A home-printer brand wants us to make the motor for its next paper feed: a small geared stepper, 300,000 a year. They're aiming at $2.40 each, so both parts and labour have to stay lean. It feeds line by line, sometimes runs on or backs up, always indoors, in machine air up to 40 °C. There's no position sensor. Their board just counts steps.

Their side is already tooled. The motor bolts to a 1 mm steel frame with two M3.5 screws 60 mm apart, with a 7.3 mm locating hole midway. The roller train needs a 90-tooth gear from us, module 0.375, 20 degrees. Its axis is 24.48 mm from the locating hole, 100.4 degrees anticlockwise from the line to one screw, seen from the gear side. The roller's teeth lie 15.5 to 21.5 mm above the frame. A moulded wall closes over that side, and they'll put pockets in it where we ask. The board gives 12 V through two chopping H-bridges and has a 6-way, 0.8 mm flat-cable socket right beside the motor. Bring out the centre taps too, for a cheaper board later.

They need 0.17 N m at the output gear at 25 rpm. One full step may move that gear 1.3 degrees at most, and reversing may lose no more than that. Coil heat is 3.8 W when warm, in a 25 °C room. Keep it inside 80 x 65 x 26 mm and under 100 g, with UL 94 V-0 plastic round the windings. Remember what we are: a stamping and moulding shop that winds its own coils. We can only make flat boards, and nobody is going to thread wire ends through holes by hand.

The designer's answer:

**What the paper feed asks of the rotor**

The 90-tooth gear has a pitch radius of 16.9 mm, so 0.17 N m is 10 N at its teeth. A jam is worse, because the motor then pushes with all its holding torque.

A 7.5 degree rotor step needs a reduction of at least 7.5 / 1.3 = 5.8. With a 14-tooth pinion the ratio is 90 / 14 = 6.43 and the step is 1.17 degrees. If friction takes a quarter, the rotor must give 0.17 / (6.43 x 0.75) = 35 mN m. At 150 steps a second the output turns at 29 rpm.

**A flat motor under the roller's teeth**

The roller's teeth start 15.5 mm above the frame, so the motor body has to end below that. A hybrid stepper has finer steps, but 10 mm of 42 mm square laminations, 60% iron, already weighs 42 x 42 x 10 x 0.6 x 0.0078 = 83 g. Copper, rotor and end covers take it past 100 g, and its ground rotor and ball bearings work against the price.

A claw-pole motor suits a stamping shop. Its poles are fingers bent out of the same sheet that closes the magnetic circuit. Two halves of 6.7 mm and two 0.8 mm end plates make a body 15.0 mm high.

The 40 mm diameter adds up from the inside. The poles stand on a 10.5 mm radius, the winding runs from 12.4 to 17.3 mm, a cover ring reaches 19 mm, and the steel wall ends at 20 mm.

**An idler that adds no ratio**

The output axis is fixed 24.48 mm from the shaft. To mesh directly at that distance, the pinion would need about 40 teeth. The ratio would drop to 2.25 and the rotor would need at least 0.17 / 2.25 = 76 mN m. A 40-tooth idler bridges the distance and keeps the pinion small.

A compound idler would raise the ratio and allow a weaker motor. It needs a second 5 mm layer of teeth above the first, which already ends 20.9 mm above the frame, and that breaks the 26 mm limit.

**One set of stampings for both phases**

Each half has a drawn cup and a flat inner yoke, each with 12 tapered poles that interleave. That gives 24 poles a half and 48 steps a turn. The poles stand 3.75 degrees off the terminal axis, so turning a half over sets it 7.5 degrees from the other: exactly one step. Both cups are therefore the same part, and so are both yokes and both bobbins. That saves tools and serves the price.

Cups and yokes are 0.8 mm galvanised DX51D. Each yoke's 38.48 mm rim presses into a 38.40 mm cup mouth. With ±0.035 mm on each, the fit stays 0.01 to 0.15 mm tight.

**Magnet, copper and heat**

Each coil has 270 turns of 0.2 mm wire, 14 ohms cold. At 0.33 A that is 89 ampere-turns. I estimate 39 microwebers through each coil from a bonded NdFeB ring of 0.75 T. One coil then gives 12 x 39e-6 x 89 = 42 mN m, and two in quadrature ideally 59. Allowing for saturation, I count on 50 holding and 42 running. A ferrite ring has about half the remanence and would fall short of 35, so the dearer magnet stays.

With the copper at 82 °C each coil is 17.4 ohms, and both together turn 2 x 0.33² x 17.4 = 3.8 W into heat. The resistance needs 5.7 V. Back-EMF and inductance bring that to an estimated 8 V, inside the 12 V supply.

**Carrying the rotor with a 0.25 mm gap**

The 20.5 mm magnet runs in a 21 mm bore. It is glued on a die-cast aluminium hub in a centring jig, so the glue takes up the casting's draft. The hardened 420 shaft has 2.47 mm journals in two oil-soaked bronze bushes of 2.5 mm bore, clinched into the end plates. The rear bush's 7.2 mm flange is also the pilot for the frame's locating hole.

Nylon washers take the thrust. A three-armed leaf spring of about 1.5 N holds the rotor forward, and the pinion, pressed on against a shim, limits end play to 0.08 mm.

**Quiet gears on plain pins**

The pinion is metal-injection-moulded steel, because it has few teeth and a press fit. Idler and output gear are moulded acetal with a 5 mm face, on fixed 2.63 mm stainless pins. In a jam the pinion pushes with 0.050 / 0.00263 = 19 N. The idler's teeth then see about 19 / (5 x 0.375 x 0.35) = 29 MPa. Warm acetal yields at about 40, so a jam doesn't break them. Feeding bends them both ways at about 20 MPa: the buyer has to name a life, and fatigue is to be tested over it.

Flank clearances of 0.04 and 0.07 mm and 0.07 mm of bore play keep the train free to about 60 °C, where growth takes 24.4 x 0.0001 x 40 x 0.73 = 0.07 mm from the output mesh. On reversing, the idler's play counts at both meshes, and the shaft's 0.03 mm adds to it: 0.04 + 0.07 + 3 x 0.07 + 0.03 = 0.35 mm at a 16.9 mm radius, or 1.2 degrees if all of it lines up.

There are no clips, which saves two parts and an operation. The printer's wall keeps the gears on. It needs pockets for the pin tips, 22.4 mm above the frame, and for the shaft's end at 21.8 mm. The gear hubs end at 21.1 mm.

**Eight wire ends without threading**

Each bobbin is V-0 PBT, moulded round three brass pins. The winder lays uncut wire into open slots and along channels to the pins, which stand up as wrapping posts. After dip-soldering they fold down onto a 0.2 mm circuit between the halves.

A one-piece polyimide circuit could run to the socket, but we make only flat boards. So the circuit is FR4, and a bought 50 mm flat cable is soldered and bonded to its tail. The other bought items are the magnet, the nylon washers and the winding wire.

**Closing the can**

Progressive dies make the plates and yokes. The plates carry half-sheared pegs that are welded into the cups, so there are no separate rivets there.

1. Rivet the gear pins into the front plate, weld each plate to its cup and clinch the bushes.
2. Weld the yokes back to back, add the wound bobbins and the circuit, and press the front cup over this stack.
3. Lower this stator over the rotor and its front washer, then turn the motor over.
4. Add the rear washer and spring, press on the rear cup and close the seam with six laser spots.
5. Press on the pinion, solder the cable, grease the train and slip the gears on.

The can isn't meant to be opened. In service only the two acetal gears come off.

**Check against the brief**

- **Price, $2.40:** not costed: quotes and labour at 300,000 a year have to be added up before tooling. Shared stampings, clipless gears, moulded-in pins and plain bushes serve it.
- **0.17 N m at 25 rpm:** to be tested. I calculate 42 mN m against 35 needed, or 38 if the train runs dry, at 29 rpm. With no sensor a lost step stays lost, so starts and reversals belong in the test.
- **Step and reversal, 1.3 degrees:** the step is met nominally, at 1.17. A rotor step may err by 0.86 degrees, which is to be measured. Reversal loses up to about 1.2 at nominal sizes, which leaves little for moulding tolerances: to be tested. Another 0.01 mm of play in each gear uses it up, so the bores have to be toleranced, and fitted closer, first.
- **Coil heat, 3.8 W:** not shown, as the sum reaches 3.8 W at 25 °C with nothing to spare. The 57 K rise behind it is to be tested, and if it is more, the current has to come down. In 40 °C air it is about 4.0 W, with the copper near 100 °C; class F wire bears 155.
- **Size:** met, 69 x 56 x 23 mm against 80 x 65 x 26, over gear, terminals, pilot and pin tips, with the loose cable left out.
- **Mass, 100 g:** estimated at 84 g, as a sum over the pieces. To be weighed.
- **Frame, output gear and socket:** frame and gear are met, with holes 60 mm apart, a 7.2 mm pilot and the axis at 24.48 mm and 100.4 degrees. Our teeth lie 15.9 to 20.9 mm above the frame. The cable has the socket's 6 ways at 0.8 mm, but whether 50 mm reaches is open until the buyer gives the socket's place and contact side.
- **12 V supply and centre taps:** met with the two H-bridges, and the taps are brought out. A unipolar board would get about 0.7 of the torque for the same heat. That is 0.7 x 42 = 29 mN m against 35 needed, or about 0.14 N m at the output gear, so the torque is missed with that board. Before the cheaper board is released, the buyer has to accept 0.14 N m, keep the H-bridges, or have magnet and coils worked out afresh, at a cost in price or size. That board also has to hold each half coil to 0.47 A: unchopped, 12 V drives 12 / 8.7 = 1.4 A.
- **V-0 round the windings:** met if the PBT grade is listed V-0 at our 0.8 mm walls, which the order has to ask for.
- **Flat boards, no threading:** met.

The torque margin needs a magnet magnetised to saturation. A purely sinusoidal pattern costs about a sixth and uses the margin up. Cooling relies on the steel frame: in free air the coils would rise about 100 K. The frame covers the rear 4 mm jig hole, but one in the front plate would leave the can open to dust. So the front plate has none and covers the cup's: the welding jig lines the plate up by its gear pins, and the cup by its own hole, from inside. The model's magnet and coils are still the ones worked out for the H-bridges, not for the cheaper board.

design.py (build123d, millimetres) builds the pieces and their assembly, and ends with product, the parts list, where each made piece names the folder of its shop programs. Its other words: bodies: what moves as one, the first standing still; joins: how the copies of a body hold; joints: a tree, each at 0 in the pose drawn; lifts_off: kept on by its weight, or free to be pulled out; flexible: thin and springy; couples: gears, screws, belts and cables; cables: drawn only; order: each copy with the way it comes from, and how far; show: about six seconds of the product at work; stands: false if it is held, hung or bolted down; mounted: what a wall, door or bench holds; set: formed after fitting; part_of: the larger machine; yearly: how many are made in a year; spec: the ratings, loads, sizes and flows of such a product; drives: what moves each axis; tolerances: datums, sizes and fits that matter, by piece.

FILE: design.py
"""Geared can-stack stepper motor: 40 mm can, 48 steps a turn, six leads, open spur train 14 : 40 : 90."""

import math

from build123d import *


# ---- Can and plates
SHEET, PLATE = 0.8, 0.8  # cups and yokes, end plates
CAN_D = 40.0
HALF_H = 6.7  # one stator half
CUP_CORNER = 0.8  # inside radius of the drawn cup
FRONT_D = 37.0
EAR_PITCH, EAR_R, EAR_HOLE_D, EAR_ANGLE = 60.0, 4.0, 4.0, 45  # clearance holes for two M3.5 screws
PEG_CIRCLE_R, PEG_D, PEG_H, PEG_COUNT, PEG_ANGLE = 15.0, 2.8, 0.3, 5, 270  # half-sheared pegs
PEG_HOLE_D = 3.0  # the pegs' seats in the cups; a mandrel centres plate and claws while they are welded
JIG_HOLE_D = 4.0  # on the peg circle, toward the terminals; the front plate has none, and keeps dust out of the can
TAB_R, TAB_ROOT_R, TAB_BLEND = 6.0, 15.0, 2.0  # front plate's tab under the output gear
KEY_W, KEY_ANGLES = 3.0, (90, 270)  # inner yokes' keys in the cups' rims
YOKE_GRIP = 0.08  # on the diameter: a cup's mouth, sized on the restrike punch, is drawn round and tight on its inner yoke
YOKE_BAND = 0.035  # plus or minus, on the mouth and on the yoke's rim
DOWEL_R, DOWEL_ANGLE, DOWEL_D, DOWEL_PLAY = 15.7, 120, 2.0, 0.03  # each inner yoke's half-sheared peg sits in the other's hole
PLAY, ROOM = 0.1, 0.15  # a side: between cut edges, and round a moulding
INSET = 0.05  # an edge that stays just behind another
LEAD_IN, EDGE = 0.3, 0.15  # chamfers: where pieces go together, and elsewhere

# ---- Claw poles
CLAWS = 12
CLAW_ANGLE = 360 / CLAWS / 8  # a half that is turned over then stands one step off the other
BORE_R = 10.5
CLAW_H, CLAW_ROOT_W, CLAW_TIP_W, CLAW_BEND_R, CLAW_RELIEF = 5.7, 3.1, 1.0, 0.65, 0.3
CLAW_FOOT_R = BORE_R + SHEET + CLAW_BEND_R

# ---- Bobbin, coil and cover; heights from the plane between the halves
WALL = 0.8
DRAFT = 0.6
BARREL_IN_R, BARREL_OUT_R, BARREL_MOUTH = 11.55, 12.4, 0.5
FILLET = 0.3  # inside corners of the mouldings
INNER_FLANGE_R, OUTER_FLANGE_R = 19.0, 18.0
FLANGE_TAPER = 0.1
FLOOR_Z = SHEET + WALL
STACK_ROOM = 0.25  # over a bobbin, which is glued on its yoke: more than sheet, draw and moulding stray together
BOBBIN_TOP_Z = HALF_H - SHEET - STACK_ROOM
CEILING_Z = BOBBIN_TOP_Z - WALL
COIL_R = 17.3
COVER_IN_R, COVER_WALL, COVER_H, COVER_SPLIT = 18.1, 0.9, 3.8, 1.2
LUG_W, LUG_R, LUG_ANGLES = 3.0, 17.4, (0, 120, 240)

# ---- Terminal block, pins, circuit and flat cable
BLOCK_W, BLOCK_END, BLOCK_CORNER = 9.5, 30.8, 0.4
BLOCK_ROOT_R, BLOCK_Z = 16.5, 1.3
WINDOW_W, WINDOW_H = BLOCK_W + 2 * ROOM, BLOCK_Z + ROOM  # the block's way out of the cup
TIER_X, TIER_CHAMFER = 26.5, 1.4
TIER_Z = FLOOR_Z + FLANGE_TAPER  # tier and pins stay out of the plane in which the wire is wound
TERMINAL_D, TERMINAL_PITCH, TERMINALS = 0.5, 2.5, 3
TERMINAL_BEND_R = 0.5
TERMINAL_ROOT_X, TERMINAL_LOOP_X, TERMINAL_FOOT_X = 27.6, 31.4, 28.2
TERMINAL_CRANK, TERMINAL_ANCHOR = 0.7, 1.2  # the cranked end that is moulded into the block
GROOVE_W, GROOVE_DEPTH = 0.8, TERMINAL_D / 2
LEAD_SLOT_W, LEAD_SLOT_L = 1.0, 3.0  # open slots in the flange, one at each side of the block
CHANNEL_W, CHANNEL_DEPTH, CHANNEL_ANGLE = 0.8, 0.4, 25  # the leads' way along the block's back
STUD_X, STUD_Y, STUD_D, STUD_H = 22.0, -4.0, 1.0, 0.8  # a stud on each block's back locates the circuit
FLEX_T = 0.2
FLEX_IN_X, FLEX_OUT_X, FLEX_TOP_Y, FLEX_CHAMFER = 20.4, 30.1, 7.6, 3.0
TAIL_W, TAIL_R, TAIL_TURN_Y = 6.8, 7.4, -9.2
CABLE_WAYS, CABLE_PITCH, CABLE_T, CABLE_L = 6, 0.8, 0.12, 50.0  # a stock flat flexible cable
CABLE_END_T, CABLE_END_L = 0.3, 6.0  # its stiffened end, as a 0.8 mm FFC socket takes it
CABLE_LAP, CABLE_BEND_R = 4.5, 0.5  # its foot on the tail
CABLE_R, CABLE_ANGLE, CABLE_SHIFT = 20.3, -15, 7.5  # it meets the can's curve at this angle, and rises so far before it
CABLE_W = (CABLE_WAYS + 1) * CABLE_PITCH
CABLE_Z = TIER_Z + ROOM  # its lower edge passes over the block
TAIL_END = CABLE_R + CABLE_BEND_R + CABLE_T  # from the shaft, along CABLE_ANGLE
BACK_Z = FLEX_T / 2  # the block's back lies on the circuit
TERMINAL_Y = [-(k + 0.5) * TERMINAL_PITCH for k in range(TERMINALS)]
TERMINAL_TOP_Z = TIER_Z - TERMINAL_D / 2
TERMINAL_FOOT_Z = -BACK_Z - TERMINAL_D / 2
ANCHOR_X, ANCHOR_Z = TERMINAL_ROOT_X - TERMINAL_CRANK, TERMINAL_TOP_Z - TERMINAL_CRANK
TERMINAL_BRIDGE = [(ANCHOR_X - TERMINAL_ANCHOR, ANCHOR_Z), (ANCHOR_X, ANCHOR_Z), (TERMINAL_ROOT_X, TERMINAL_TOP_Z), (TERMINAL_LOOP_X, TERMINAL_TOP_Z)]
LEAD_WAYS = [(-LEAD_SLOT_W / 2, -TERMINAL_PITCH), (LEAD_SLOT_W / 2 - BLOCK_W, -2 * TERMINAL_PITCH)]  # slot and channel: for the starts, for the finishes

# ---- Bushes and rotor
BUSH_BORE, BUSH_FLANGE_D, BUSH_FLANGE_H = 2.5, 7.2, 0.6
BUSH_HOLE_D, BUSH_BODY_D, BUSH_NOSE_D, BUSH_LIP_D, BUSH_NOSE_H = 5.7, 5.6, 5.3, 6.1, 1.2  # clinched behind the plate
SHAFT_D = BUSH_BORE - 0.03
HUB_BORE, PINION_BORE = 2.5, 2.35  # reamed
KNURL_BITE, HUB_KNURL_L, PINION_KNURL_L = 0.08, 6.0, 6.2  # straight knurls on the shaft; the pinion's passes through the bush
KNURL_BAND = 0.03  # plus or minus, over the crests of the hub's knurl
WASHER_D, WASHER_BORE, WASHER_T = 6.0, 2.7, 0.5  # M2.5 washers
AIR_GAP = 0.25
MAGNET_D, MAGNET_BORE, MAGNET_H = 2 * (BORE_R - AIR_GAP), 17.0, 10.8
HUB_BOSS_D, HUB_WALL, HUB_FLANGE_D, HUB_FLANGE_H, HUB_RIM_H = 5.2, 1.3, 18.5, 1.0, 8.0
HUB_DRAFT, GLUE_GAP = 1, 0.08  # a jig centres the magnet on the shaft while the glue sets
SPRING_T, SPRING_ARMS, SPRING_ARM_W, SPRING_KNEE_R, SPRING_BEND_R = 0.12, 3, 2.4, 3.3, 1.0  # end-play spring
SPRING_SLOPE, SPRING_PRELOAD, SPRING_TRAVEL = 15, 6, 0.35  # degrees as fitted, degrees further when free, room to the bush

# ---- Gears and their pins
MODULE, PRESSURE_ANGLE = 0.375, 20
FLANK_DEPTH, ROOT_DEPTH = 1.0, 1.25  # modules
ACETAL_ROOT_DEPTH = 1.4  # modules, as deep as ISO 53 profile D: a full round that blends into the flanks and clears the warm tips
PINION_BACKLASH, OUTPUT_BACKLASH = 0.04, 0.07  # room for warm acetal; none comes off the idler, whose teeth are bent both ways
PINION_TEETH, IDLER_TEETH, OUTPUT_TEETH = 14, 40, 90
PINION_SHIFT = 0.2
PINION_BOSS_D = 4.2
PINION_FACE, PINION_BOSS_H, PINION_LEAD_IN = 5.6, 0.5, 0.9  # heights
PINION_LIFT = 0.08  # the rotor's end play, set with a shim as the pinion is pressed on
GEAR_BORE, GEAR_HUB_D = 2.7, 5.2
GEAR_PLAY = 0.07
GEAR_FACE, GEAR_WEB, GEAR_HUB_PROUD, RECESS_SLOPE = 5.0, 1.4, 0.2, 0.1  # heights and undersides
IDLER_RECESS_D, OUTPUT_RECESS_D = 10.5, 27.8
OUTPUT_PAD_D, OUTPUT_PAD_H = 10.6, 0.3
MARK_CIRCLE_R, MARK_D, MARK_DEPTH, MARKS, MARK_ANGLE = 7.2, 1.0, 0.15, 3, 6  # moulding marks in the output gear's web
IDLER_ANGLE, OUTPUT_ANGLE = 68, 169.5  # from the shaft to the idler, from the idler to the output gear
PIN_D, PIN_H, PIN_TIP_D, PIN_TIP_H, PIN_TIP_BLEND = GEAR_BORE - GEAR_PLAY, 7.4, 1.2, 0.9, 1.2
PIN_COLLAR_D, PIN_COLLAR_H, RIVET_D, RIVET_HEAD_D = 4.2, 0.7, 2.0, 2.8  # riveted flush

# ---- Heights and places in the product
MOUNT_Z = BUSH_FLANGE_H
MID_Z = MOUNT_Z + PLATE + HALF_H
FRONT_Z = MID_Z + HALF_H
FACE_Z = FRONT_Z + PLATE
THRUST_Z = HALF_H - BUSH_NOSE_H  # the bushes' inner faces, from the middle
PINION_Z = FACE_Z + BUSH_FLANGE_H + PINION_LIFT
GEAR_Z = FACE_Z + PIN_COLLAR_H + GEAR_HUB_PROUD
SHAFT_Z, SHAFT_L = 0.2, 22.2
ON_Z = (Align.CENTER, Align.CENTER, Align.MIN)


def polar(radius, angle):
    return Vector(radius, 0).rotate(Axis.Z, angle)


IDLER_AT = polar(MODULE * ((PINION_TEETH + IDLER_TEETH) / 2 + PINION_SHIFT), IDLER_ANGLE)
OUTPUT_AT = IDLER_AT + polar(MODULE * (IDLER_TEETH + OUTPUT_TEETH) / 2, OUTPUT_ANGLE)


def meshed(angle, teeth, driver_turn, driver_teeth):
    """The turn that sets a gear's gap against its driver's tooth; angle leads from the driver to the gear."""
    return (angle + 180 + 180 / teeth + (angle - driver_turn) * driver_teeth / teeth) % (360 / teeth)


PINION_TURN = 10
IDLER_TURN = meshed(IDLER_ANGLE, IDLER_TEETH, PINION_TURN, PINION_TEETH)
OUTPUT_TURN = meshed(OUTPUT_ANGLE, OUTPUT_TEETH, IDLER_TURN, IDLER_TEETH)


# ---- Sketches and features that several pieces share
def turned(points):
    """A section of (radius, height) points, to revolve about Z."""
    with BuildSketch(Plane.XZ) as section:
        with BuildLine():
            Polyline(*points, close=True)
        make_face()
    return section.sketch


def circles(part, *radii):
    return [e for e in part.edges().filter_by(GeomType.CIRCLE) if any(abs(e.radius - r) < 0.001 for r in radii)]


def gear_outline(teeth, backlash, shift=0.0, root_depth=ROOT_DEPTH):
    """Involute spur teeth with round roots; one tooth points along +X."""
    alpha = math.radians(PRESSURE_ANGLE)
    pitch_r = MODULE * teeth / 2
    base_r = pitch_r * math.cos(alpha)
    tip_r, foot_r, root_r = (pitch_r + MODULE * (shift + k) for k in (1, -FLANK_DEPTH, -root_depth))
    thickness = MODULE * (math.pi / 2 + 2 * shift * math.tan(alpha)) - backlash

    def half_angle(r):
        roll = math.acos(min(base_r / r, 1))
        return math.degrees(thickness / (2 * pitch_r) + math.tan(alpha) - alpha - math.tan(roll) + roll)

    start_r, step = max(foot_r, base_r), 360 / teeth
    radii = (start_r, (start_r + tip_r) / 2, tip_r)
    with BuildSketch() as outline:
        with BuildLine():
            for a in (k * step for k in range(teeth)):
                for side in (-1, 1):
                    ThreePointArc(*(polar(r, a + side * half_angle(r)) for r in radii))
                    if foot_r < start_r:
                        Line(*(polar(r, a + side * half_angle(r)) for r in (foot_r, start_r)))
                ThreePointArc(*(polar(tip_r, a + side * half_angle(tip_r)) for side in (-1, 0, 1)))
                ThreePointArc(polar(foot_r, a + half_angle(foot_r)), polar(root_r, a + step / 2), polar(foot_r, a + step - half_angle(foot_r)))
        make_face()
    return outline.sketch


def claw_window(first_angle):
    """The opening in a yoke out of which its claws are bent, with a relief beside each root."""
    corners = [(CLAW_FOOT_R + CLAW_RELIEF, -1), (CLAW_FOOT_R, -1), (CLAW_FOOT_R, 1), (CLAW_FOOT_R + CLAW_RELIEF, 1)]
    with BuildSketch() as window:
        Polygon(*(Vector(x, side * CLAW_ROOT_W / 2).rotate(Axis.Z, first_angle + k * 360 / CLAWS) for k in range(CLAWS) for x, side in corners), align=None)
    return window.sketch


def claw():
    """One tapered pole on +X, bent up from a sheet that lies on z = 0."""
    knee = SHEET + CLAW_BEND_R
    with BuildPart() as pole:
        with BuildSketch(Plane.XZ):
            with Locations((CLAW_FOOT_R, knee)):
                Circle(knee)
                Circle(CLAW_BEND_R, mode=Mode.SUBTRACT)
                Rectangle(knee, knee, align=(Align.MAX, Align.MAX), mode=Mode.INTERSECT)
        extrude(amount=CLAW_ROOT_W / 2, both=True)
        with BuildSketch(Plane.YZ.offset(BORE_R)):
            Polygon((-CLAW_ROOT_W / 2, knee), (CLAW_ROOT_W / 2, knee), (CLAW_TIP_W / 2, CLAW_H), (-CLAW_TIP_W / 2, CLAW_H), align=None)
        extrude(amount=SHEET)
    return pole.part


def mounting_outline():
    """A diamond whose sides touch the can and end in two round ears."""
    spread = math.degrees(math.acos((CAN_D / 2 - EAR_R) / (EAR_PITCH / 2)))
    with BuildSketch() as outline:
        with BuildLine():
            for a in (EAR_ANGLE, EAR_ANGLE + 180):
                ear = polar(EAR_PITCH / 2, a)
                CenterArc(ear, EAR_R, a - spread, 2 * spread)
                CenterArc((0, 0), CAN_D / 2, a + spread, 180 - 2 * spread)
                for side in (a - spread, a + spread):
                    Line(ear + polar(EAR_R, side), polar(CAN_D / 2, side))
        make_face()
    return outline.sketch


def front_outline():
    """A disc with a tab that carries the output gear's pin."""
    angle = math.degrees(math.atan2(OUTPUT_AT.Y, OUTPUT_AT.X))
    spread = math.degrees(math.acos((TAB_ROOT_R - TAB_R) / OUTPUT_AT.length))
    with BuildSketch() as outline:
        with BuildLine():
            tip = CenterArc(OUTPUT_AT, TAB_R, angle - spread, 2 * spread)
            Polyline(tip @ 1, polar(TAB_ROOT_R, angle + spread), polar(TAB_ROOT_R, angle - spread), tip @ 0)
        make_face()
        Circle(FRONT_D / 2)
        fillet([v for v in outline.vertices() if abs(Vector(v).length - FRONT_D / 2) < 0.01 and v.X < 0], TAB_BLEND)
    return outline.sketch


def block_plan(room=0.0):
    """The terminal block seen along the shaft, with that room all round."""
    with BuildSketch() as plan:
        with Locations((0, room - INSET)):
            Rectangle(BLOCK_END + room, BLOCK_W - INSET + 2 * room, align=(Align.MIN, Align.MAX))
        Circle(BLOCK_ROOT_R - room, mode=Mode.SUBTRACT)
        fillet(plan.vertices(), BLOCK_CORNER)
    return plan.sketch


def yoke_outline():
    """A disc with two keys, and a notch for the terminal block."""
    with BuildSketch() as outline:
        Circle(CAN_D / 2 - SHEET + YOKE_GRIP / 2)
        for a in KEY_ANGLES:
            Rectangle(CAN_D / 2 - INSET, KEY_W, rotation=a, align=(Align.MIN, Align.CENTER))
        add(block_plan(ROOM), mode=Mode.SUBTRACT)
    return outline.sketch


def lead_way(slot_y, channel_y):
    """Where a slot leaves the winding, where its channel begins, and where that turns toward the block's end."""
    start = Vector(math.sqrt(COIL_R**2 - slot_y**2), slot_y)
    mouth = start + (LEAD_SLOT_L, math.copysign(LEAD_SLOT_W / 2, channel_y - slot_y))
    return start, mouth, Vector(mouth.X + abs(channel_y - mouth.Y) / math.tan(math.radians(CHANNEL_ANGLE)), channel_y)


def tail_end(point):
    """Where the tail's edge, running on from that point, meets its slanted end."""
    way = polar(1, CABLE_ANGLE)
    return point + way * (TAIL_END - point.dot(way))


def circuit_outline():
    """A strip across both terminal blocks, with a tail that turns back toward the can."""
    centre = Vector(FLEX_OUT_X - TAIL_R, TAIL_TURN_Y)
    inner_r = TAIL_R - TAIL_W
    with BuildSketch() as outline:
        with BuildLine():
            outer = CenterArc(centre, TAIL_R, 0, CABLE_ANGLE - 90)
            notch = CenterArc(centre, inner_r, -90, 180)
            Polyline(outer @ 1, tail_end(outer @ 1), tail_end(notch @ 0), notch @ 0)
            Polyline(notch @ 1, (FLEX_IN_X, centre.Y + inner_r), (FLEX_IN_X, FLEX_TOP_Y - FLEX_CHAMFER),
                     (FLEX_IN_X + FLEX_CHAMFER, FLEX_TOP_Y), (FLEX_OUT_X, FLEX_TOP_Y), outer @ 0)
        make_face()
        with Locations((STUD_X, STUD_Y), (STUD_X, -STUD_Y)):
            Circle(STUD_D / 2 + PLAY, mode=Mode.SUBTRACT)
    return outline.sketch


# ---- Stator
def make_mounting_plate():
    with BuildPart() as plate:
        extrude(mounting_outline(), amount=PLATE)
        with PolarLocations(EAR_PITCH / 2, 2, EAR_ANGLE):
            Hole(EAR_HOLE_D / 2)
        Hole(BUSH_HOLE_D / 2)
        with Locations((PEG_CIRCLE_R, 0)):
            Hole(JIG_HOLE_D / 2)
        with PolarLocations(PEG_CIRCLE_R, PEG_COUNT, -PEG_ANGLE):
            Cylinder(PEG_D / 2, PLATE + PEG_H, align=ON_Z)
            Cylinder(PEG_D / 2, PEG_H, align=ON_Z, mode=Mode.SUBTRACT)
    return plate.part


def make_front_plate():
    with BuildPart() as plate:
        extrude(front_outline(), amount=PLATE)
        Hole(BUSH_HOLE_D / 2)
        with Locations(Pos(IDLER_AT) * Rot(X=180), Pos(OUTPUT_AT) * Rot(X=180)):
            CounterSinkHole(RIVET_D / 2, RIVET_HEAD_D / 2, counter_sink_angle=90)
        with Locations((0, 0, -PEG_H)), PolarLocations(PEG_CIRCLE_R, PEG_COUNT, PEG_ANGLE):
            Cylinder(PEG_D / 2, PEG_H, align=ON_Z)
        with Locations((0, 0, PLATE - PEG_H)), PolarLocations(PEG_CIRCLE_R, PEG_COUNT, PEG_ANGLE):
            Cylinder(PEG_D / 2, PEG_H, align=ON_Z, mode=Mode.SUBTRACT)
    return plate.part


def make_cup():
    """Front and rear cup alike. The rim lies on z = 0; the claws hang from the bottom."""
    with BuildPart() as cup:
        Cylinder(CAN_D / 2, HALF_H, align=ON_Z)
        fillet(cup.edges().sort_by(Axis.Z)[-1], CUP_CORNER + SHEET)
        offset(amount=-SHEET, openings=cup.faces().sort_by(Axis.Z)[0])
        chamfer(cup.faces().sort_by(Axis.Z)[0].inner_wires()[0].edges(), LEAD_IN)  # leads the inner yoke in
        extrude(claw_window(CLAW_ANGLE), amount=HALF_H, dir=(0, 0, 1), mode=Mode.SUBTRACT)
        with Locations((0, 0, HALF_H)), PolarLocations(0, CLAWS, CLAW_ANGLE):
            add(claw(), rotation=(180, 0, 0))
        with Locations((PEG_CIRCLE_R, 0)):
            Hole(JIG_HOLE_D / 2)
        with PolarLocations(PEG_CIRCLE_R, PEG_COUNT, PEG_ANGLE):
            Hole(PEG_HOLE_D / 2)
        with Locations((PEG_CIRCLE_R, -BLOCK_W / 2)):  # window for the terminal block
            Box(CAN_D / 2, WINDOW_W, WINDOW_H, align=(Align.MIN, Align.CENTER, Align.MIN), mode=Mode.SUBTRACT)
        with Locations([Pos(polar(CAN_D / 2, a)) * Rot(Z=a) for a in KEY_ANGLES]):
            Box(4 * SHEET, KEY_W + 2 * PLAY, SHEET + PLAY, align=ON_Z, mode=Mode.SUBTRACT)
    return cup.part


def make_inner_yoke():
    first = CLAW_ANGLE + 180 / CLAWS
    with BuildPart() as yoke:
        extrude(yoke_outline(), amount=SHEET)
        extrude(claw_window(first), amount=SHEET, dir=(0, 0, 1), mode=Mode.SUBTRACT)
        with PolarLocations(0, CLAWS, first):
            add(claw())
        with Locations(polar(DOWEL_R, DOWEL_ANGLE) - (0, 0, PEG_H)):
            Cylinder(DOWEL_D / 2, PEG_H, align=ON_Z)
        with Locations(polar(DOWEL_R, DOWEL_ANGLE) + (0, 0, SHEET)):
            Hole(DOWEL_D / 2, PEG_H)
        with Locations(polar(DOWEL_R, -DOWEL_ANGLE)):
            Hole((DOWEL_D + DOWEL_PLAY) / 2)
    return yoke.part


def lead_slots(height):
    """Both are open to the flange's rim and to the block's side, so that the winder lays an uncut wire in."""
    with BuildPart() as slots:
        with Locations([lead_way(*way)[0] for way in LEAD_WAYS]):
            Box(LEAD_SLOT_L, LEAD_SLOT_W, height, align=(Align.MIN, Align.CENTER, Align.MIN))
    return slots.part


def make_bobbin():
    top, pin = BOBBIN_TOP_Z, make_terminal_pin()
    slope = (top - SHEET) * math.tan(math.radians(DRAFT))
    with BuildPart() as bobbin:
        revolve(turned([
            (BARREL_IN_R + slope + BARREL_MOUTH, SHEET), (INNER_FLANGE_R, SHEET), (INNER_FLANGE_R, FLOOR_Z),
            (BARREL_OUT_R, FLOOR_Z + FLANGE_TAPER), (BARREL_OUT_R, CEILING_Z - FLANGE_TAPER), (OUTER_FLANGE_R, CEILING_Z),
            (OUTER_FLANGE_R, top), (BARREL_IN_R + BARREL_MOUTH, top), (BARREL_IN_R, top - BARREL_MOUTH),
            (BARREL_IN_R + slope, SHEET + BARREL_MOUTH)]), Axis.Z)
        fillet(circles(bobbin, BARREL_OUT_R), FILLET)
        extrude(Pos(Z=BACK_Z) * block_plan(), amount=BLOCK_Z - BACK_Z, dir=(0, 0, 1))
        with BuildSketch(Plane.XY.offset(BLOCK_Z)) as tier:
            with Locations((TIER_X, -INSET)):
                Rectangle(BLOCK_END - TIER_X, BLOCK_W - INSET, align=(Align.MIN, Align.MAX))
            chamfer(tier.vertices().group_by(Axis.X)[0].sort_by(Axis.Y)[0], TIER_CHAMFER)
            fillet(tier.vertices().group_by(Axis.X)[-1], BLOCK_CORNER)
        extrude(amount=TIER_Z - BLOCK_Z)
        with Locations([(0, y) for y in TERMINAL_Y]):  # the pins, and the grooves that the steel which holds them leaves
            add(pin, mode=Mode.SUBTRACT)
            with Locations((TERMINAL_ROOT_X - TERMINAL_BEND_R, 0, TIER_Z)):
                Box(BLOCK_END - TIER_X, GROOVE_W, GROOVE_DEPTH, align=(Align.MIN, Align.CENTER, Align.MAX), mode=Mode.SUBTRACT)
        add(lead_slots(TIER_Z), mode=Mode.SUBTRACT)
        with BuildSketch(Plane.XY.offset(BACK_Z)):  # each channel takes two wires side by side, and ends between their pins
            for way in LEAD_WAYS:
                _, mouth, knee = lead_way(*way)
                SlotCenterPoint((mouth + knee) / 2, knee, CHANNEL_W)
                SlotCenterPoint((BLOCK_END, knee.Y), knee, CHANNEL_W)
        extrude(amount=CHANNEL_DEPTH, mode=Mode.SUBTRACT)
        with Locations(Pos(STUD_X, STUD_Y, BACK_Z) * Rot(X=180)):
            Cylinder(STUD_D / 2, STUD_H, align=ON_Z)
        chamfer(bobbin.edges().sort_by(Axis.Z)[0], LEAD_IN)
        with Locations([Pos(polar(LUG_R - ROOM, a)) * Pos(Z=CEILING_Z - FLANGE_TAPER) * Rot(Z=a) for a in LUG_ANGLES]):  # for the cover's lugs
            Box(2 * WALL, LUG_W + 2 * ROOM, 2 * WALL, align=(Align.MIN, Align.CENTER, Align.MIN), mode=Mode.SUBTRACT)
    return bobbin.part


def make_coil():
    """Two wires wound side by side; the end of one and the start of the other make the tap."""
    # The turns, and the start leads that lie along the flange under them, are one solid ring
    with BuildPart() as coil:
        revolve(turned([(BARREL_OUT_R, FLOOR_Z + FLANGE_TAPER), (COIL_R, FLOOR_Z + FLANGE_TAPER),
                        (COIL_R, CEILING_Z - FLANGE_TAPER), (BARREL_OUT_R, CEILING_Z - FLANGE_TAPER)]), Axis.Z)
        fillet(coil.edges().filter_by(GeomType.CIRCLE), FILLET)
    return coil.part


def make_coil_cover():
    """A split ring over the winding; it stands on the bobbin's inner flange."""
    slope = COVER_H * math.tan(math.radians(DRAFT))
    outer = COVER_IN_R + COVER_WALL
    with BuildPart() as cover:
        revolve(turned([(COVER_IN_R + slope, 0), (outer + slope, 0), (outer, COVER_H), (COVER_IN_R, COVER_H)]), Axis.Z)
        with Locations([Pos(polar(LUG_R, a)) * Pos(Z=COVER_H) * Rot(Z=a) for a in LUG_ANGLES]):
            Box(COVER_IN_R - LUG_R + COVER_WALL / 2, LUG_W, WALL, align=(Align.MIN, Align.CENTER, Align.MAX))
        with BuildSketch(Plane.YZ):
            Trapezoid(COVER_SPLIT, COVER_H, 90 + DRAFT, align=(Align.CENTER, Align.MIN))
        extrude(amount=-CAN_D / 2, mode=Mode.SUBTRACT)
    return cover.part


def terminal(corners):
    with BuildPart() as pin:
        with BuildLine(Plane.XZ) as path:
            FilletPolyline(*corners, radius=TERMINAL_BEND_R)
        with BuildSketch(Plane(path.line @ 0, z_dir=path.line % 0)):
            Circle(TERMINAL_D / 2)
        sweep(path=path.line)
    return pin.part


def make_terminal_pin():
    """Its cranked end is moulded into the block. Its outer leg first stands straight, 3.4 mm proud of the block's back: the post on which the lead is
    wrapped and dip-soldered. Once the circuit lies on the block, the post is folded down, which slackens the lead, and soldered on its pad."""
    return terminal([*TERMINAL_BRIDGE, (TERMINAL_LOOP_X, TERMINAL_FOOT_Z), (TERMINAL_FOOT_X, TERMINAL_FOOT_Z)])


def make_flexible_circuit():
    with BuildPart() as circuit:
        extrude(circuit_outline(), amount=FLEX_T)
    return circuit.part


def make_flat_cable():
    """The lead to the host. Its foot is soldered and bonded on the tail; it rises, folds over at 45 degrees and lies loose along the can
    until its stiffened end, with the contacts on the outer face only, is plugged in. The can's axis is Z, and +X lies at CABLE_ANGLE."""
    near, far, top = CABLE_W / 2 - CABLE_SHIFT, -CABLE_W / 2 - CABLE_SHIFT, CABLE_Z + CABLE_W
    wrap = math.degrees((CABLE_L - CABLE_LAP - (CABLE_Z + CABLE_W / 2) - CABLE_SHIFT) / CABLE_R)  # the length past the terminals
    riser_x, foot_z = CABLE_R + CABLE_T, BACK_Z + CABLE_T / 2
    with BuildPart() as cable:
        with BuildSketch(Plane.XY.offset(CABLE_Z)):
            with BuildLine():
                straight = Line((CABLE_R, far), (CABLE_R, 0))
                JernArc(straight @ 1, straight % 1, CABLE_R, wrap)
            trace(line_width=CABLE_T)
        extrude(amount=CABLE_W)
        with BuildSketch(Plane.XZ.rotated((0, 0, wrap))):
            with Locations((CABLE_R + CABLE_T / 2, CABLE_Z)):
                Rectangle(CABLE_END_T, CABLE_W, align=(Align.MAX, Align.MIN))
        revolve(axis=Axis.Z, revolution_arc=-math.degrees(CABLE_END_L / CABLE_R))
        with BuildSketch(Plane.XZ.offset(-near)):
            with BuildLine():
                FilletPolyline((TAIL_END + CABLE_LAP, foot_z), (riser_x, foot_z), (riser_x, top), radius=CABLE_BEND_R)
            trace(line_width=CABLE_T)
        extrude(amount=CABLE_W, dir=(0, -1, 0))
        with BuildSketch(Plane.YZ):  # the fold
            Polygon((far, CABLE_Z), (near, top), (far, top), align=None)
        extrude(amount=CAN_D, mode=Mode.SUBTRACT)
    return cable.part


def bush_blank():
    """The bush as pressed to size, sintered and soaked in oil, its flange above z = 0."""
    rim, seat, bore, nose = BUSH_FLANGE_D / 2, BUSH_BODY_D / 2, BUSH_BORE / 2, -PLATE - BUSH_NOSE_H
    with BuildPart() as bush:
        revolve(turned([(bore + LEAD_IN, nose), (seat - 2 * EDGE, nose), (seat - EDGE, nose + EDGE), (seat, nose + EDGE), (seat, 0), (rim, 0),
                        (rim, BUSH_FLANGE_H - EDGE), (rim - EDGE, BUSH_FLANGE_H - EDGE), (rim - 2 * EDGE, BUSH_FLANGE_H),
                        (bore + LEAD_IN, BUSH_FLANGE_H), (bore, BUSH_FLANGE_H - LEAD_IN), (bore, nose + LEAD_IN)]), Axis.Z)
    return bush.part


def make_bush():
    """Clinching peels a lip from the nose, lays it behind the plate, and swells the body into the plate's hole; the tool's pin sizes the bore."""
    peeled, swelling = (BUSH_NOSE_H - EDGE) * (BUSH_BODY_D**2 - BUSH_NOSE_D**2), PLATE * (BUSH_HOLE_D**2 - BUSH_BODY_D**2)
    lip_h = (peeled - swelling) / (BUSH_LIP_D**2 - BUSH_NOSE_D**2)
    with BuildPart() as bush:
        add(bush_blank())
        for d, depth, mode in ((BUSH_FLANGE_D, BUSH_NOSE_H, Mode.SUBTRACT), (BUSH_LIP_D, lip_h, Mode.ADD), (BUSH_HOLE_D, -PLATE, Mode.ADD)):
            with BuildSketch(Plane.XY.offset(-PLATE)):
                Circle(d / 2)
                Circle(BUSH_NOSE_D / 2, mode=Mode.SUBTRACT)
            extrude(amount=-depth, mode=mode)
    return bush.part


def make_gear_pin():
    """The collar stands on z = 0; the tail is riveted flush in the plate."""
    sink = (RIVET_HEAD_D - RIVET_D) / 2
    with BuildPart() as pin:
        revolve(turned([(0, -PLATE), (RIVET_HEAD_D / 2, -PLATE), (RIVET_D / 2, sink - PLATE), (RIVET_D / 2, 0), (PIN_COLLAR_D / 2, 0),
                        (PIN_COLLAR_D / 2, PIN_COLLAR_H), (PIN_D / 2, PIN_COLLAR_H), (PIN_D / 2, PIN_H - PIN_TIP_H),
                        (PIN_TIP_D / 2, PIN_H), (0, PIN_H)]), Axis.Z)
        fillet(pin.edges().filter_by(GeomType.CIRCLE).sort_by(Axis.Z)[-2], PIN_TIP_BLEND)
        fillet(pin.edges().filter_by(GeomType.CIRCLE).sort_by(SortBy.RADIUS)[-2:], EDGE)
    return pin.part


# ---- Rotor; heights from the plane between the halves
HUB_KNURL_Z = [MID_Z - SHAFT_Z + side * HUB_KNURL_L / 2 for side in (-1, 1)]  # from the shaft's rear end
PINION_KNURL_Z = SHAFT_L - PINION_KNURL_L


def make_shaft():
    """Two ground journals, a knurl for the hub between them, and one for the pinion at the end."""
    # The knurls are plain cylinders over their crests
    journal, hub, pinion = SHAFT_D / 2, (HUB_BORE + KNURL_BITE) / 2, (PINION_BORE + KNURL_BITE) / 2
    start, end = HUB_KNURL_Z
    with BuildPart() as shaft:
        revolve(turned([(0, 0), (journal, 0), (journal, start), (hub, start), (hub, end), (journal, end),
                        (journal, PINION_KNURL_Z), (pinion, PINION_KNURL_Z), (pinion, SHAFT_L), (0, SHAFT_L)]), Axis.Z)
        rims = shaft.edges().filter_by(GeomType.CIRCLE).sort_by(Axis.Z)
        chamfer([rims[0], rims[-1]], LEAD_IN)
    return shaft.part


SPRING_Z = SPRING_TRAVEL - THRUST_Z
WASHER_Z = (SPRING_Z + SPRING_T, THRUST_Z - WASHER_T)
HUB_BOSS_Z = (-WASHER_Z[1], -WASHER_Z[0] - WASHER_T)  # flange down, as cast
HUB_SEAT_Z = -MAGNET_H / 2


def make_rotor_hub():
    """Boss, web and rim; the magnet is glued on the rim against the flange. In the motor the flange is up, and the spring has the room below."""
    low, high = HUB_BOSS_Z
    boss, rim, web = HUB_BOSS_D / 2, MAGNET_BORE / 2 - GLUE_GAP, HUB_WALL / 2
    bottom, top = HUB_SEAT_Z - HUB_FLANGE_H, HUB_SEAT_Z + HUB_RIM_H
    seat_slope, slope = HUB_RIM_H * math.tan(math.radians(HUB_DRAFT)), EDGE
    inside = rim - HUB_WALL - slope
    with BuildPart() as hub:
        revolve(turned([(0, low), (boss, low), (boss + slope, -web), (inside, -web), (inside + slope, bottom), (HUB_FLANGE_D / 2, bottom),
                        (HUB_FLANGE_D / 2 - INSET, HUB_SEAT_Z), (rim, HUB_SEAT_Z), (rim - seat_slope, top - LEAD_IN), (rim - seat_slope - LEAD_IN, top),
                        (inside + slope, top), (inside, web), (boss + slope, web), (boss, high), (0, high)]), Axis.Z)
        fillet([e for e in hub.edges().filter_by(GeomType.CIRCLE) if abs(abs(e.arc_center.Z) - web) < 0.01], HUB_WALL / 2)
        with Locations((0, 0, high)):
            CounterSinkHole(HUB_BORE / 2, HUB_BORE / 2 + LEAD_IN, counter_sink_angle=90)
    return hub.part


def make_magnet():
    with BuildPart() as magnet:
        Cylinder(MAGNET_D / 2, MAGNET_H)
        Hole(MAGNET_BORE / 2)
    return magnet.part


def spring_arm_length():
    """The straight part of an arm, from its knee down to the mounting plate."""
    slope = math.radians(SPRING_SLOPE)
    return (SPRING_Z + HALF_H - SPRING_BEND_R * (1 - math.cos(slope))) / math.sin(slope)


def make_end_play_spring():
    """Three arms stand on the mounting plate and press the rotor against the front bush with about 1.5 N."""
    with BuildPart() as arm:
        with BuildSketch(Plane.XZ):
            with BuildLine():
                root = Line((WASHER_BORE, SPRING_T / 2), (SPRING_KNEE_R, SPRING_T / 2))
                knee = JernArc(root @ 1, root % 1, SPRING_BEND_R + SPRING_T / 2, -SPRING_SLOPE)
                Line(knee @ 1, knee @ 1 + (knee % 1) * spring_arm_length())
            trace(line_width=SPRING_T)
        extrude(amount=SPRING_ARM_W / 2, both=True)
    with BuildPart() as spring:
        Cylinder(WASHER_D / 2, SPRING_T, align=ON_Z)
        Hole(WASHER_BORE / 2)
        with PolarLocations(0, SPRING_ARMS):
            add(arm.part)
    return spring.part


def make_thrust_washer():
    with BuildPart() as washer:
        Cylinder(WASHER_D / 2, WASHER_T, align=ON_Z)
        Hole(WASHER_BORE / 2)
    return washer.part


# ---- Gears; the teeth stand on z = 0
def make_pinion():
    top = PINION_FACE + PINION_BOSS_H
    with BuildPart() as pinion:
        extrude(gear_outline(PINION_TEETH, PINION_BACKLASH, PINION_SHIFT), amount=PINION_FACE, dir=(0, 0, 1))
        revolve(turned([(PINION_BOSS_D / 2, PINION_FACE), (PINION_BOSS_D, PINION_FACE), (PINION_BOSS_D, PINION_FACE - PINION_LEAD_IN)]),
                Axis.Z, mode=Mode.SUBTRACT)  # the teeth's ends slope, and lead the idler into mesh
        Cylinder(PINION_BOSS_D / 2, top, align=ON_Z)
        chamfer(pinion.edges().sort_by(Axis.Z)[-1], EDGE)
        with Locations((0, 0, top), Rot(X=180)):
            CounterSinkHole(PINION_BORE / 2, PINION_BORE / 2 + LEAD_IN, counter_sink_angle=90)
    return pinion.part


RECESS_DEPTH = (GEAR_FACE - GEAR_WEB) / 2


def webbed_gear(teeth, recess_d, backlash=0.0):
    """Toothed rim, a web in the middle, and a hub that runs on the pin."""
    rim, hub = recess_d / 2, GEAR_HUB_D / 2
    with BuildPart() as gear:
        extrude(gear_outline(teeth, backlash, root_depth=ACETAL_ROOT_DEPTH), amount=GEAR_FACE, dir=(0, 0, 1))
        for face, way in ((0, 1), (GEAR_FACE, -1)):
            floor, end = face + way * RECESS_DEPTH, face - way * GEAR_HUB_PROUD
            revolve(turned([(0, face), (rim, face), (rim - RECESS_SLOPE, floor), (0, floor)]), Axis.Z, mode=Mode.SUBTRACT)
            revolve(turned([(0, floor), (hub + RECESS_SLOPE, floor), (hub, end), (0, end)]), Axis.Z)
        fillet(circles(gear, rim - RECESS_SLOPE, hub + RECESS_SLOPE), FILLET)
        with Locations(Pos(Z=-GEAR_HUB_PROUD) * Rot(X=180)):
            CounterSinkHole(GEAR_BORE / 2, GEAR_BORE / 2 + LEAD_IN, counter_sink_angle=90)
    return gear.part


def make_idler():
    return webbed_gear(IDLER_TEETH, IDLER_RECESS_D)


def make_output_gear():
    web_z = GEAR_FACE - RECESS_DEPTH
    with BuildPart() as gear:
        add(webbed_gear(OUTPUT_TEETH, OUTPUT_RECESS_D, OUTPUT_BACKLASH))
        revolve(turned([(GEAR_HUB_D / 2, web_z), (OUTPUT_PAD_D / 2 + OUTPUT_PAD_H, web_z),
                        (OUTPUT_PAD_D / 2, web_z + OUTPUT_PAD_H), (GEAR_HUB_D / 2, web_z + OUTPUT_PAD_H)]), Axis.Z)
        with Locations((0, 0, web_z)), PolarLocations(MARK_CIRCLE_R, MARKS, MARK_ANGLE - OUTPUT_TURN):
            Hole(MARK_D / 2, MARK_DEPTH)
    return gear.part

if __name__ == "__main__":
    middle = Pos(Z=MID_Z)
    halves = (middle * Rot(X=180), middle)  # lower, upper
    cup, yoke, bobbin, coil, cover = make_cup(), make_inner_yoke(), make_bobbin(), make_coil(), make_coil_cover()
    terminal_pin, bush, gear_pin, washer = make_terminal_pin(), make_bush(), make_gear_pin(), make_thrust_washer()
    assembly = Compound(children=[
        Pos(Z=MOUNT_Z) * make_mounting_plate(),  # Mounting plate-1
        Pos(Z=FRONT_Z) * make_front_plate(),  # Front plate-1
        halves[0] * cup,  # Rear cup-1
        halves[1] * cup,  # Front cup-1
        *[half * yoke for half in halves],  # Inner yoke
        *[half * bobbin for half in halves],  # Bobbin
        *[half * coil for half in halves],  # Coil
        *[half * Pos(Z=FLOOR_Z) * cover for half in halves],  # Coil cover
        *[half * Pos(Y=y) * terminal_pin for half in halves for y in TERMINAL_Y],  # Terminal pin
        middle * Pos(Z=-BACK_Z) * make_flexible_circuit(),  # Flexible circuit-1
        middle * Rot(Z=CABLE_ANGLE) * make_flat_cable(),  # Flat cable-1
        *[half * Pos(Z=HALF_H + PLATE) * bush for half in halves],  # Bush
        *[Pos(at) * Pos(Z=FACE_Z) * gear_pin for at in (IDLER_AT, OUTPUT_AT)],  # Gear pin
        middle * Pos(Z=SPRING_Z) * make_end_play_spring(),  # End-play spring-1
        *[middle * Pos(Z=z) * washer for z in WASHER_Z],  # Thrust washer
        Pos(Z=SHAFT_Z) * make_shaft(),  # Shaft-1
        halves[0] * make_rotor_hub(),  # Rotor hub-1
        middle * make_magnet(),  # Magnet-1
        Pos(Z=PINION_Z) * Rot(Z=PINION_TURN) * make_pinion(),  # Pinion-1
        Pos(IDLER_AT) * Pos(Z=GEAR_Z) * Rot(Z=IDLER_TURN) * make_idler(),  # Idler-1
        Pos(OUTPUT_AT) * Pos(Z=GEAR_Z) * Rot(Z=OUTPUT_TURN) * make_output_gear(),  # Output gear-1
    ])

UP, DOWN = [0, 0, 1], [0, 0, -1]
STEP, STEP_RATE = 360 / (4 * CLAWS), 150  # degrees, and steps a second
RATIO = OUTPUT_TEETH / PINION_TEETH
# Each whole coil takes PHASE_AMPS from the host's chopper, warm or cold: 89 ampere-turns against 39 microwebers from the warm magnet.
# The train needs 0.035 N m of the rotor for OUTPUT_TORQUE, and 0.038 if it runs dry.
VOLTS, PHASE_AMPS, COIL_TURNS, COIL_OHMS = 12, 0.33, 270, 14  # from end to end, cold
WARM_WATTS = 3.8  # both phases on, the coils 57 K over the room, the mounting plate on the host's steel frame
RUNNING_TORQUE, HOLDING_TORQUE, OUTPUT_TORQUE = 0.042, 0.05, 0.17  # N m, with two phases on and the motor warm
LEAD_D, LEAD_BEND_R = 0.22, 0.7  # over the enamel
HALF_PINS = {1: (1, 2, 3), 2: (4, 5, 6)}


def lead(slot_y, channel_y, side, way):
    """A coil's lead, down its slot and along its channel to the pin on that side of it; way is 1 in the upper half, -1 in the lower."""
    start, mouth, knee = (p + (0, side * CHANNEL_W / 6) for p in lead_way(slot_y, channel_y))
    z, along, out = BACK_Z + CHANNEL_DEPTH / 2, (knee - mouth).normalized(), Vector(1, 0)
    pin_y = channel_y + side * (TERMINAL_PITCH - TERMINAL_D) / 2
    rise = [(start + (LEAD_D / 2, 0), CEILING_Z - WALL, Vector(0, 0, -1))] if side > 0 else []  # one of each pair leaves the winding higher up
    points = [*rise, (start + (LEAD_D, 0), TIER_Z + LEAD_D, Vector(1, 0, -2).normalized()),
              (mouth - along * LEAD_BEND_R, z, along), (knee - along, z, along), (knee + out, z, out),
              (Vector(TERMINAL_LOOP_X - LEAD_BEND_R, knee.Y), z, out), (Vector(TERMINAL_LOOP_X, pin_y), z, Vector(0, side))]
    return {"d": LEAD_D, "finish": "copper",
            "through": [["stator", [p.X, way * p.Y, MID_Z + way * pz], [to.X, way * to.Y, way * to.Z]] for p, pz, to in points]}


def wound_bobbin(k, side):
    return {"group": f"wound bobbin {k}", "steps": [
        {"put": [f"Terminal pin-{n}" for n in HALF_PINS[k]]},
        {"put": [f"Bobbin-{k}"], "in_place": "poured"},  # moulded round the pins
        {"put": [f"Coil-{k}"], "in_place": "wound"},
        {"put": [f"Coil cover-{k}"], "from": side, "travel": 10}]}


product = {
    "name": "Geared can-stack stepper motor",
    "yearly": 300000,
    "pieces": {
        "Mounting plate": {"folder": "mounting_plate", "material": "galvanised steel DX51D", "finish": "zinc steel"},
        "Front plate": {"folder": "front_plate", "material": "galvanised steel DX51D", "finish": "zinc steel"},
        "Rear cup": {"folder": "cup", "material": "galvanised steel DX51D", "finish": "zinc steel"},
        "Front cup": {"folder": "cup", "material": "galvanised steel DX51D", "finish": "zinc steel"},
        "Inner yoke": {"folder": "inner_yoke", "material": "galvanised steel DX51D", "finish": "zinc steel"},
        "Bobbin": {"folder": "bobbin", "material": "PBT-GF30 V0", "finish": "#f1ebdc plastic"},
        # Only the wire is bought: the maker winds it on the bobbin
        "Coil": {"bought": f"enamelled copper winding wire 0.2 mm, class F, wound 2 x {COIL_TURNS // 2} turns, {COIL_OHMS} ohm {PHASE_AMPS} A", "material": "copper", "finish": "copper", "grams": 7.2},
        "Coil cover": {"folder": "coil_cover", "material": "PBT-GF30 V0", "finish": "#f1ebdc plastic"},
        "Terminal pin": {"folder": "terminal_pin", "material": "brass C260", "finish": "tin", "set": True},
        "Flexible circuit": {"folder": "flexible_circuit", "material": "FR4", "finish": "#b85c14 plastic"},
        "Flat cable": {"bought": "flat flexible cable FFC, polyimide, 6 ways at 0.8 mm, 50 mm, 0.5 A", "material": "polyimide", "finish": "#9a4a14 plastic", "grams": 0.1, "flexible": True},
        "Bush": {"folder": "bush", "material": "sintered bronze", "finish": "bronze", "set": True},
        "Gear pin": {"folder": "gear_pin", "material": "stainless steel 304", "finish": "stainless steel", "set": True},
        "End-play spring": {"folder": "end_play_spring", "material": "stainless spring steel 301", "finish": "stainless steel", "flexible": True},
        "Thrust washer": {"bought": "NYLON M2.5"},
        "Shaft": {"folder": "shaft", "material": "stainless steel 420", "finish": "stainless steel"},
        "Rotor hub": {"folder": "rotor_hub", "material": "aluminium A380", "finish": "aluminium"},
        "Magnet": {"bought": "bonded NdFeB ring magnet 20.5 x 17 x 10.8, 24 poles, Br 0.75 T", "material": "bonded NdFeB", "finish": "dark grey plastic", "grams": 6.8},
        "Pinion": {"folder": "pinion", "material": "alloy steel 42CrMo4", "finish": "blackened steel"},  # as sintered from moulded powder
        "Idler": {"folder": "idler", "material": "acetal (POM)", "finish": "#f5ead2 plastic"},
        "Output gear": {"folder": "output_gear", "material": "acetal (POM)", "finish": "#f5ead2 plastic"},
    },
    "bodies": {"stator": ["Mounting plate-1"], "rotor": ["Shaft-1", "Rotor hub-1", "Magnet-1", "Pinion-1"], "idler": ["Idler-1"], "output": ["Output gear-1"]},
    "joins": [
        ["Mounting plate-1", "Rear cup-1", "weld"], ["Front plate-1", "Front cup-1", "weld"],  # each peg is laser-welded in its hole, from inside the cup
        ["Inner yoke-1", "Inner yoke-2", "weld"],  # spot welds
        ["Inner yoke-1", "Rear cup-1", "press"], ["Inner yoke-2", "Front cup-1", "press"],
        ["Front cup-1", "Rear cup-1", "weld"],  # six pulsed laser spots on the seam, clear of the windows, rims pressed together; the inner yokes back them
        ["Bush-1", "Mounting plate-1", "stake"], ["Bush-2", "Front plate-1", "stake"],
        ["Gear pin-1", "Front plate-1", "stake"], ["Gear pin-2", "Front plate-1", "stake"],
        *[[f"Coil-{k}", f"Bobbin-{k}", "linked"] for k in HALF_PINS],
        *[[f"{piece}-{k}", f"Bobbin-{k}", "glue"] for k in HALF_PINS for piece in ("Inner yoke", "Coil cover")],  # against buzzing
        *[[f"Terminal pin-{n}", f"Bobbin-{k}", "overmould"] for k, pins in HALF_PINS.items() for n in pins],
        *[[f"Terminal pin-{n}", "Flexible circuit-1", "solder"] for pins in HALF_PINS.values() for n in pins],
        *[["Flexible circuit-1", f"Bobbin-{k}", "glue"] for k in HALF_PINS],  # with the studs, it keeps a pull off the pins
        ["Flat cable-1", "Flexible circuit-1", "solder"], ["Flat cable-1", "Flexible circuit-1", "glue"],  # by hot bar; the bond lies ahead of the joints
        ["Shaft-1", "Rotor hub-1", "press"], ["Magnet-1", "Rotor hub-1", "glue"], ["Shaft-1", "Pinion-1", "press"],  # both presses on knurls
    ],
    "tolerances": {  # the press fits stay tight at both ends of their bands
        **{cup: {"features": [{"at": [SHEET - CAN_D / 2, 0, SHEET], "size": [-YOKE_BAND, YOKE_BAND]}]} for cup in ("Rear cup", "Front cup")},
        "Inner yoke": {"features": [{"at": [SHEET - (CAN_D + YOKE_GRIP) / 2, 0, SHEET / 2], "size": [-YOKE_BAND, YOKE_BAND]}]},
        "Shaft": {"features": [{"at": [(HUB_BORE + KNURL_BITE) / 2, 0, MID_Z - SHAFT_Z], "size": [-KNURL_BAND, KNURL_BAND]}]},
    },
    "joints": [  # both white gears slip over their pins, without clips: the host's wall takes the pins' tips and keeps them on
        {"name": "rotor", "type": "hinge", "on": "stator", "moves": "rotor", "at": [0, 0, MID_Z], "axis": UP},
        {"name": "idler", "type": "hinge", "on": "stator", "moves": "idler", "at": [IDLER_AT.X, IDLER_AT.Y, GEAR_Z], "axis": UP, "lifts_off": True},
        {"name": "output", "type": "hinge", "on": "stator", "moves": "output", "at": [OUTPUT_AT.X, OUTPUT_AT.Y, GEAR_Z], "axis": UP, "lifts_off": True},
    ],
    "couples": [
        {"follows": "idler", "drive": "rotor", "ratio": -PINION_TEETH / IDLER_TEETH, "between": ["Idler-1", "Pinion-1"]},
        {"follows": "output", "drive": "idler", "ratio": -IDLER_TEETH / OUTPUT_TEETH, "between": ["Output gear-1", "Idler-1"]},
    ],
    # The fixed part of the motor is both coils with their four yokes
    "drives": [{"joint": "rotor", "by": ["Coil-1", "Magnet-1"], "rated": RUNNING_TORQUE, "peak": HOLDING_TORQUE, "speed": STEP_RATE * STEP, "brake": False}],
    # Supply: one rail, 12 V from the host and fused there, to its two H-bridges, which chop it to 0.33 A a phase (8 V are needed, warm, at 150 steps/s).
    # Phase A, Coil-1: its ends reach ways 1 and 5 of Flat cable-1 by Terminal pin-3 and -1 and the circuit's upper tracks; its tap, Terminal pin-2, is way 3.
    # Phase B, Coil-2: its ends reach ways 2 and 6 by Terminal pin-4 and -6 and the circuit's lower tracks; its tap, Terminal pin-5, is way 4.
    # The taps stay open; a host with a unipolar driver feeds them instead, and gets 0.7 of the torque for the same heat.
    # The host halves the current at rest, and stops the motor by cutting the rail.
    # The unit has no driver, brake, encoder or sensor. The leads are the winding's own wire; the tracks bear 1 A, the flat cable 0.5 A a way.
    # The coils' heat leaves through the can, and through the mounting plate into the host's frame.
    "cables": [lead(*lead_y, side, way) for way in (-1, 1) for lead_y in LEAD_WAYS for side in (-1, 1)],
    "order": [
        {"group": "rear half", "steps": [
            {"put": ["Mounting plate-1"]},
            {"put": ["Rear cup-1"], "from": UP, "travel": 10},
            {"put": ["Bush-1"], "from": DOWN, "travel": 10}]},
        {"group": "front half", "steps": [
            {"put": ["Front plate-1"]},
            {"put": ["Gear pin-1", "Gear pin-2"], "from": UP, "travel": 10},
            {"put": ["Front cup-1"], "from": DOWN, "travel": 10},
            {"put": ["Bush-2"], "from": UP, "travel": 10}]},
        {"group": "inner yokes", "steps": [{"put": ["Inner yoke-1"]}, {"put": ["Inner yoke-2"], "from": UP, "travel": 10}]},
        wound_bobbin(1, DOWN),
        wound_bobbin(2, UP),
        {"group": "coil stack", "steps": [  # the circuit is laid on the lower block's stud, inside the upright posts, and the upper block on it
            {"put": ["@wound bobbin 1"]},
            {"put": ["@inner yokes"], "from": UP, "travel": 15},
            {"put": ["Flexible circuit-1"], "from": UP, "travel": 10},
            {"put": ["@wound bobbin 2"], "from": UP, "travel": 15}]},
        {"group": "front stator", "steps": [{"put": ["@coil stack"]}, {"put": ["@front half"], "from": UP, "travel": 20}]},
        {"put": ["Rotor hub-1"]},
        {"put": ["Shaft-1"], "from": DOWN, "travel": 25},
        {"put": ["Magnet-1"], "from": DOWN, "travel": 25},
        {"put": ["Thrust washer-2"], "from": UP, "travel": 15},  # the rotor stands in a nest: the shaft centres the washer and keeps it
        {"put": ["@front stator"], "from": UP, "travel": 30},
        {"put": ["Thrust washer-1"], "from": DOWN, "travel": 15},  # the motor is turned over: washer and spring go on the shaft's end, in plain view
        {"put": ["End-play spring-1"], "from": DOWN, "travel": 15},
        {"put": ["@rear half"], "from": DOWN, "travel": 20},
        {"put": ["Pinion-1"], "from": UP, "travel": 10},
        {"put": ["Flat cable-1"], "from": UP, "travel": 15},
        {"put": ["Idler-1"], "from": UP, "travel": 10},  # pins and teeth are greased
        {"put": ["Output gear-1"], "from": UP, "travel": 10},
    ],
    "show": [
        *[{"move": {"rotor": steps * STEP}, "seconds": 0.4} for steps in (4, 8, 12, 16)],
        {"move": {"rotor": 168 * STEP}, "seconds": 2.6, "steady": True},
        {"move": {"rotor": 0}, "seconds": 2.2},
    ],
    "stands": False,
    "mounted": ["Mounting plate-1"],
    "part_of": "printer",  # its paper feed
    "spec": {
        "grams": 84,
        "size": [69, 56, None], "volts": VOLTS, "watts": WARM_WATTS,
        "mates": [["Mounting plate-1", f"holes {EAR_PITCH:g}"]],
        "loads": [{"joint": "output", "newton_metres": OUTPUT_TORQUE}],
        "work": [{"drive": "rotor", "by": "motor", "out": "output", "travel": 360 / RATIO, "newtons": 1000 * OUTPUT_TORQUE, "rated": 1000 * RUNNING_TORQUE}],
    },
}
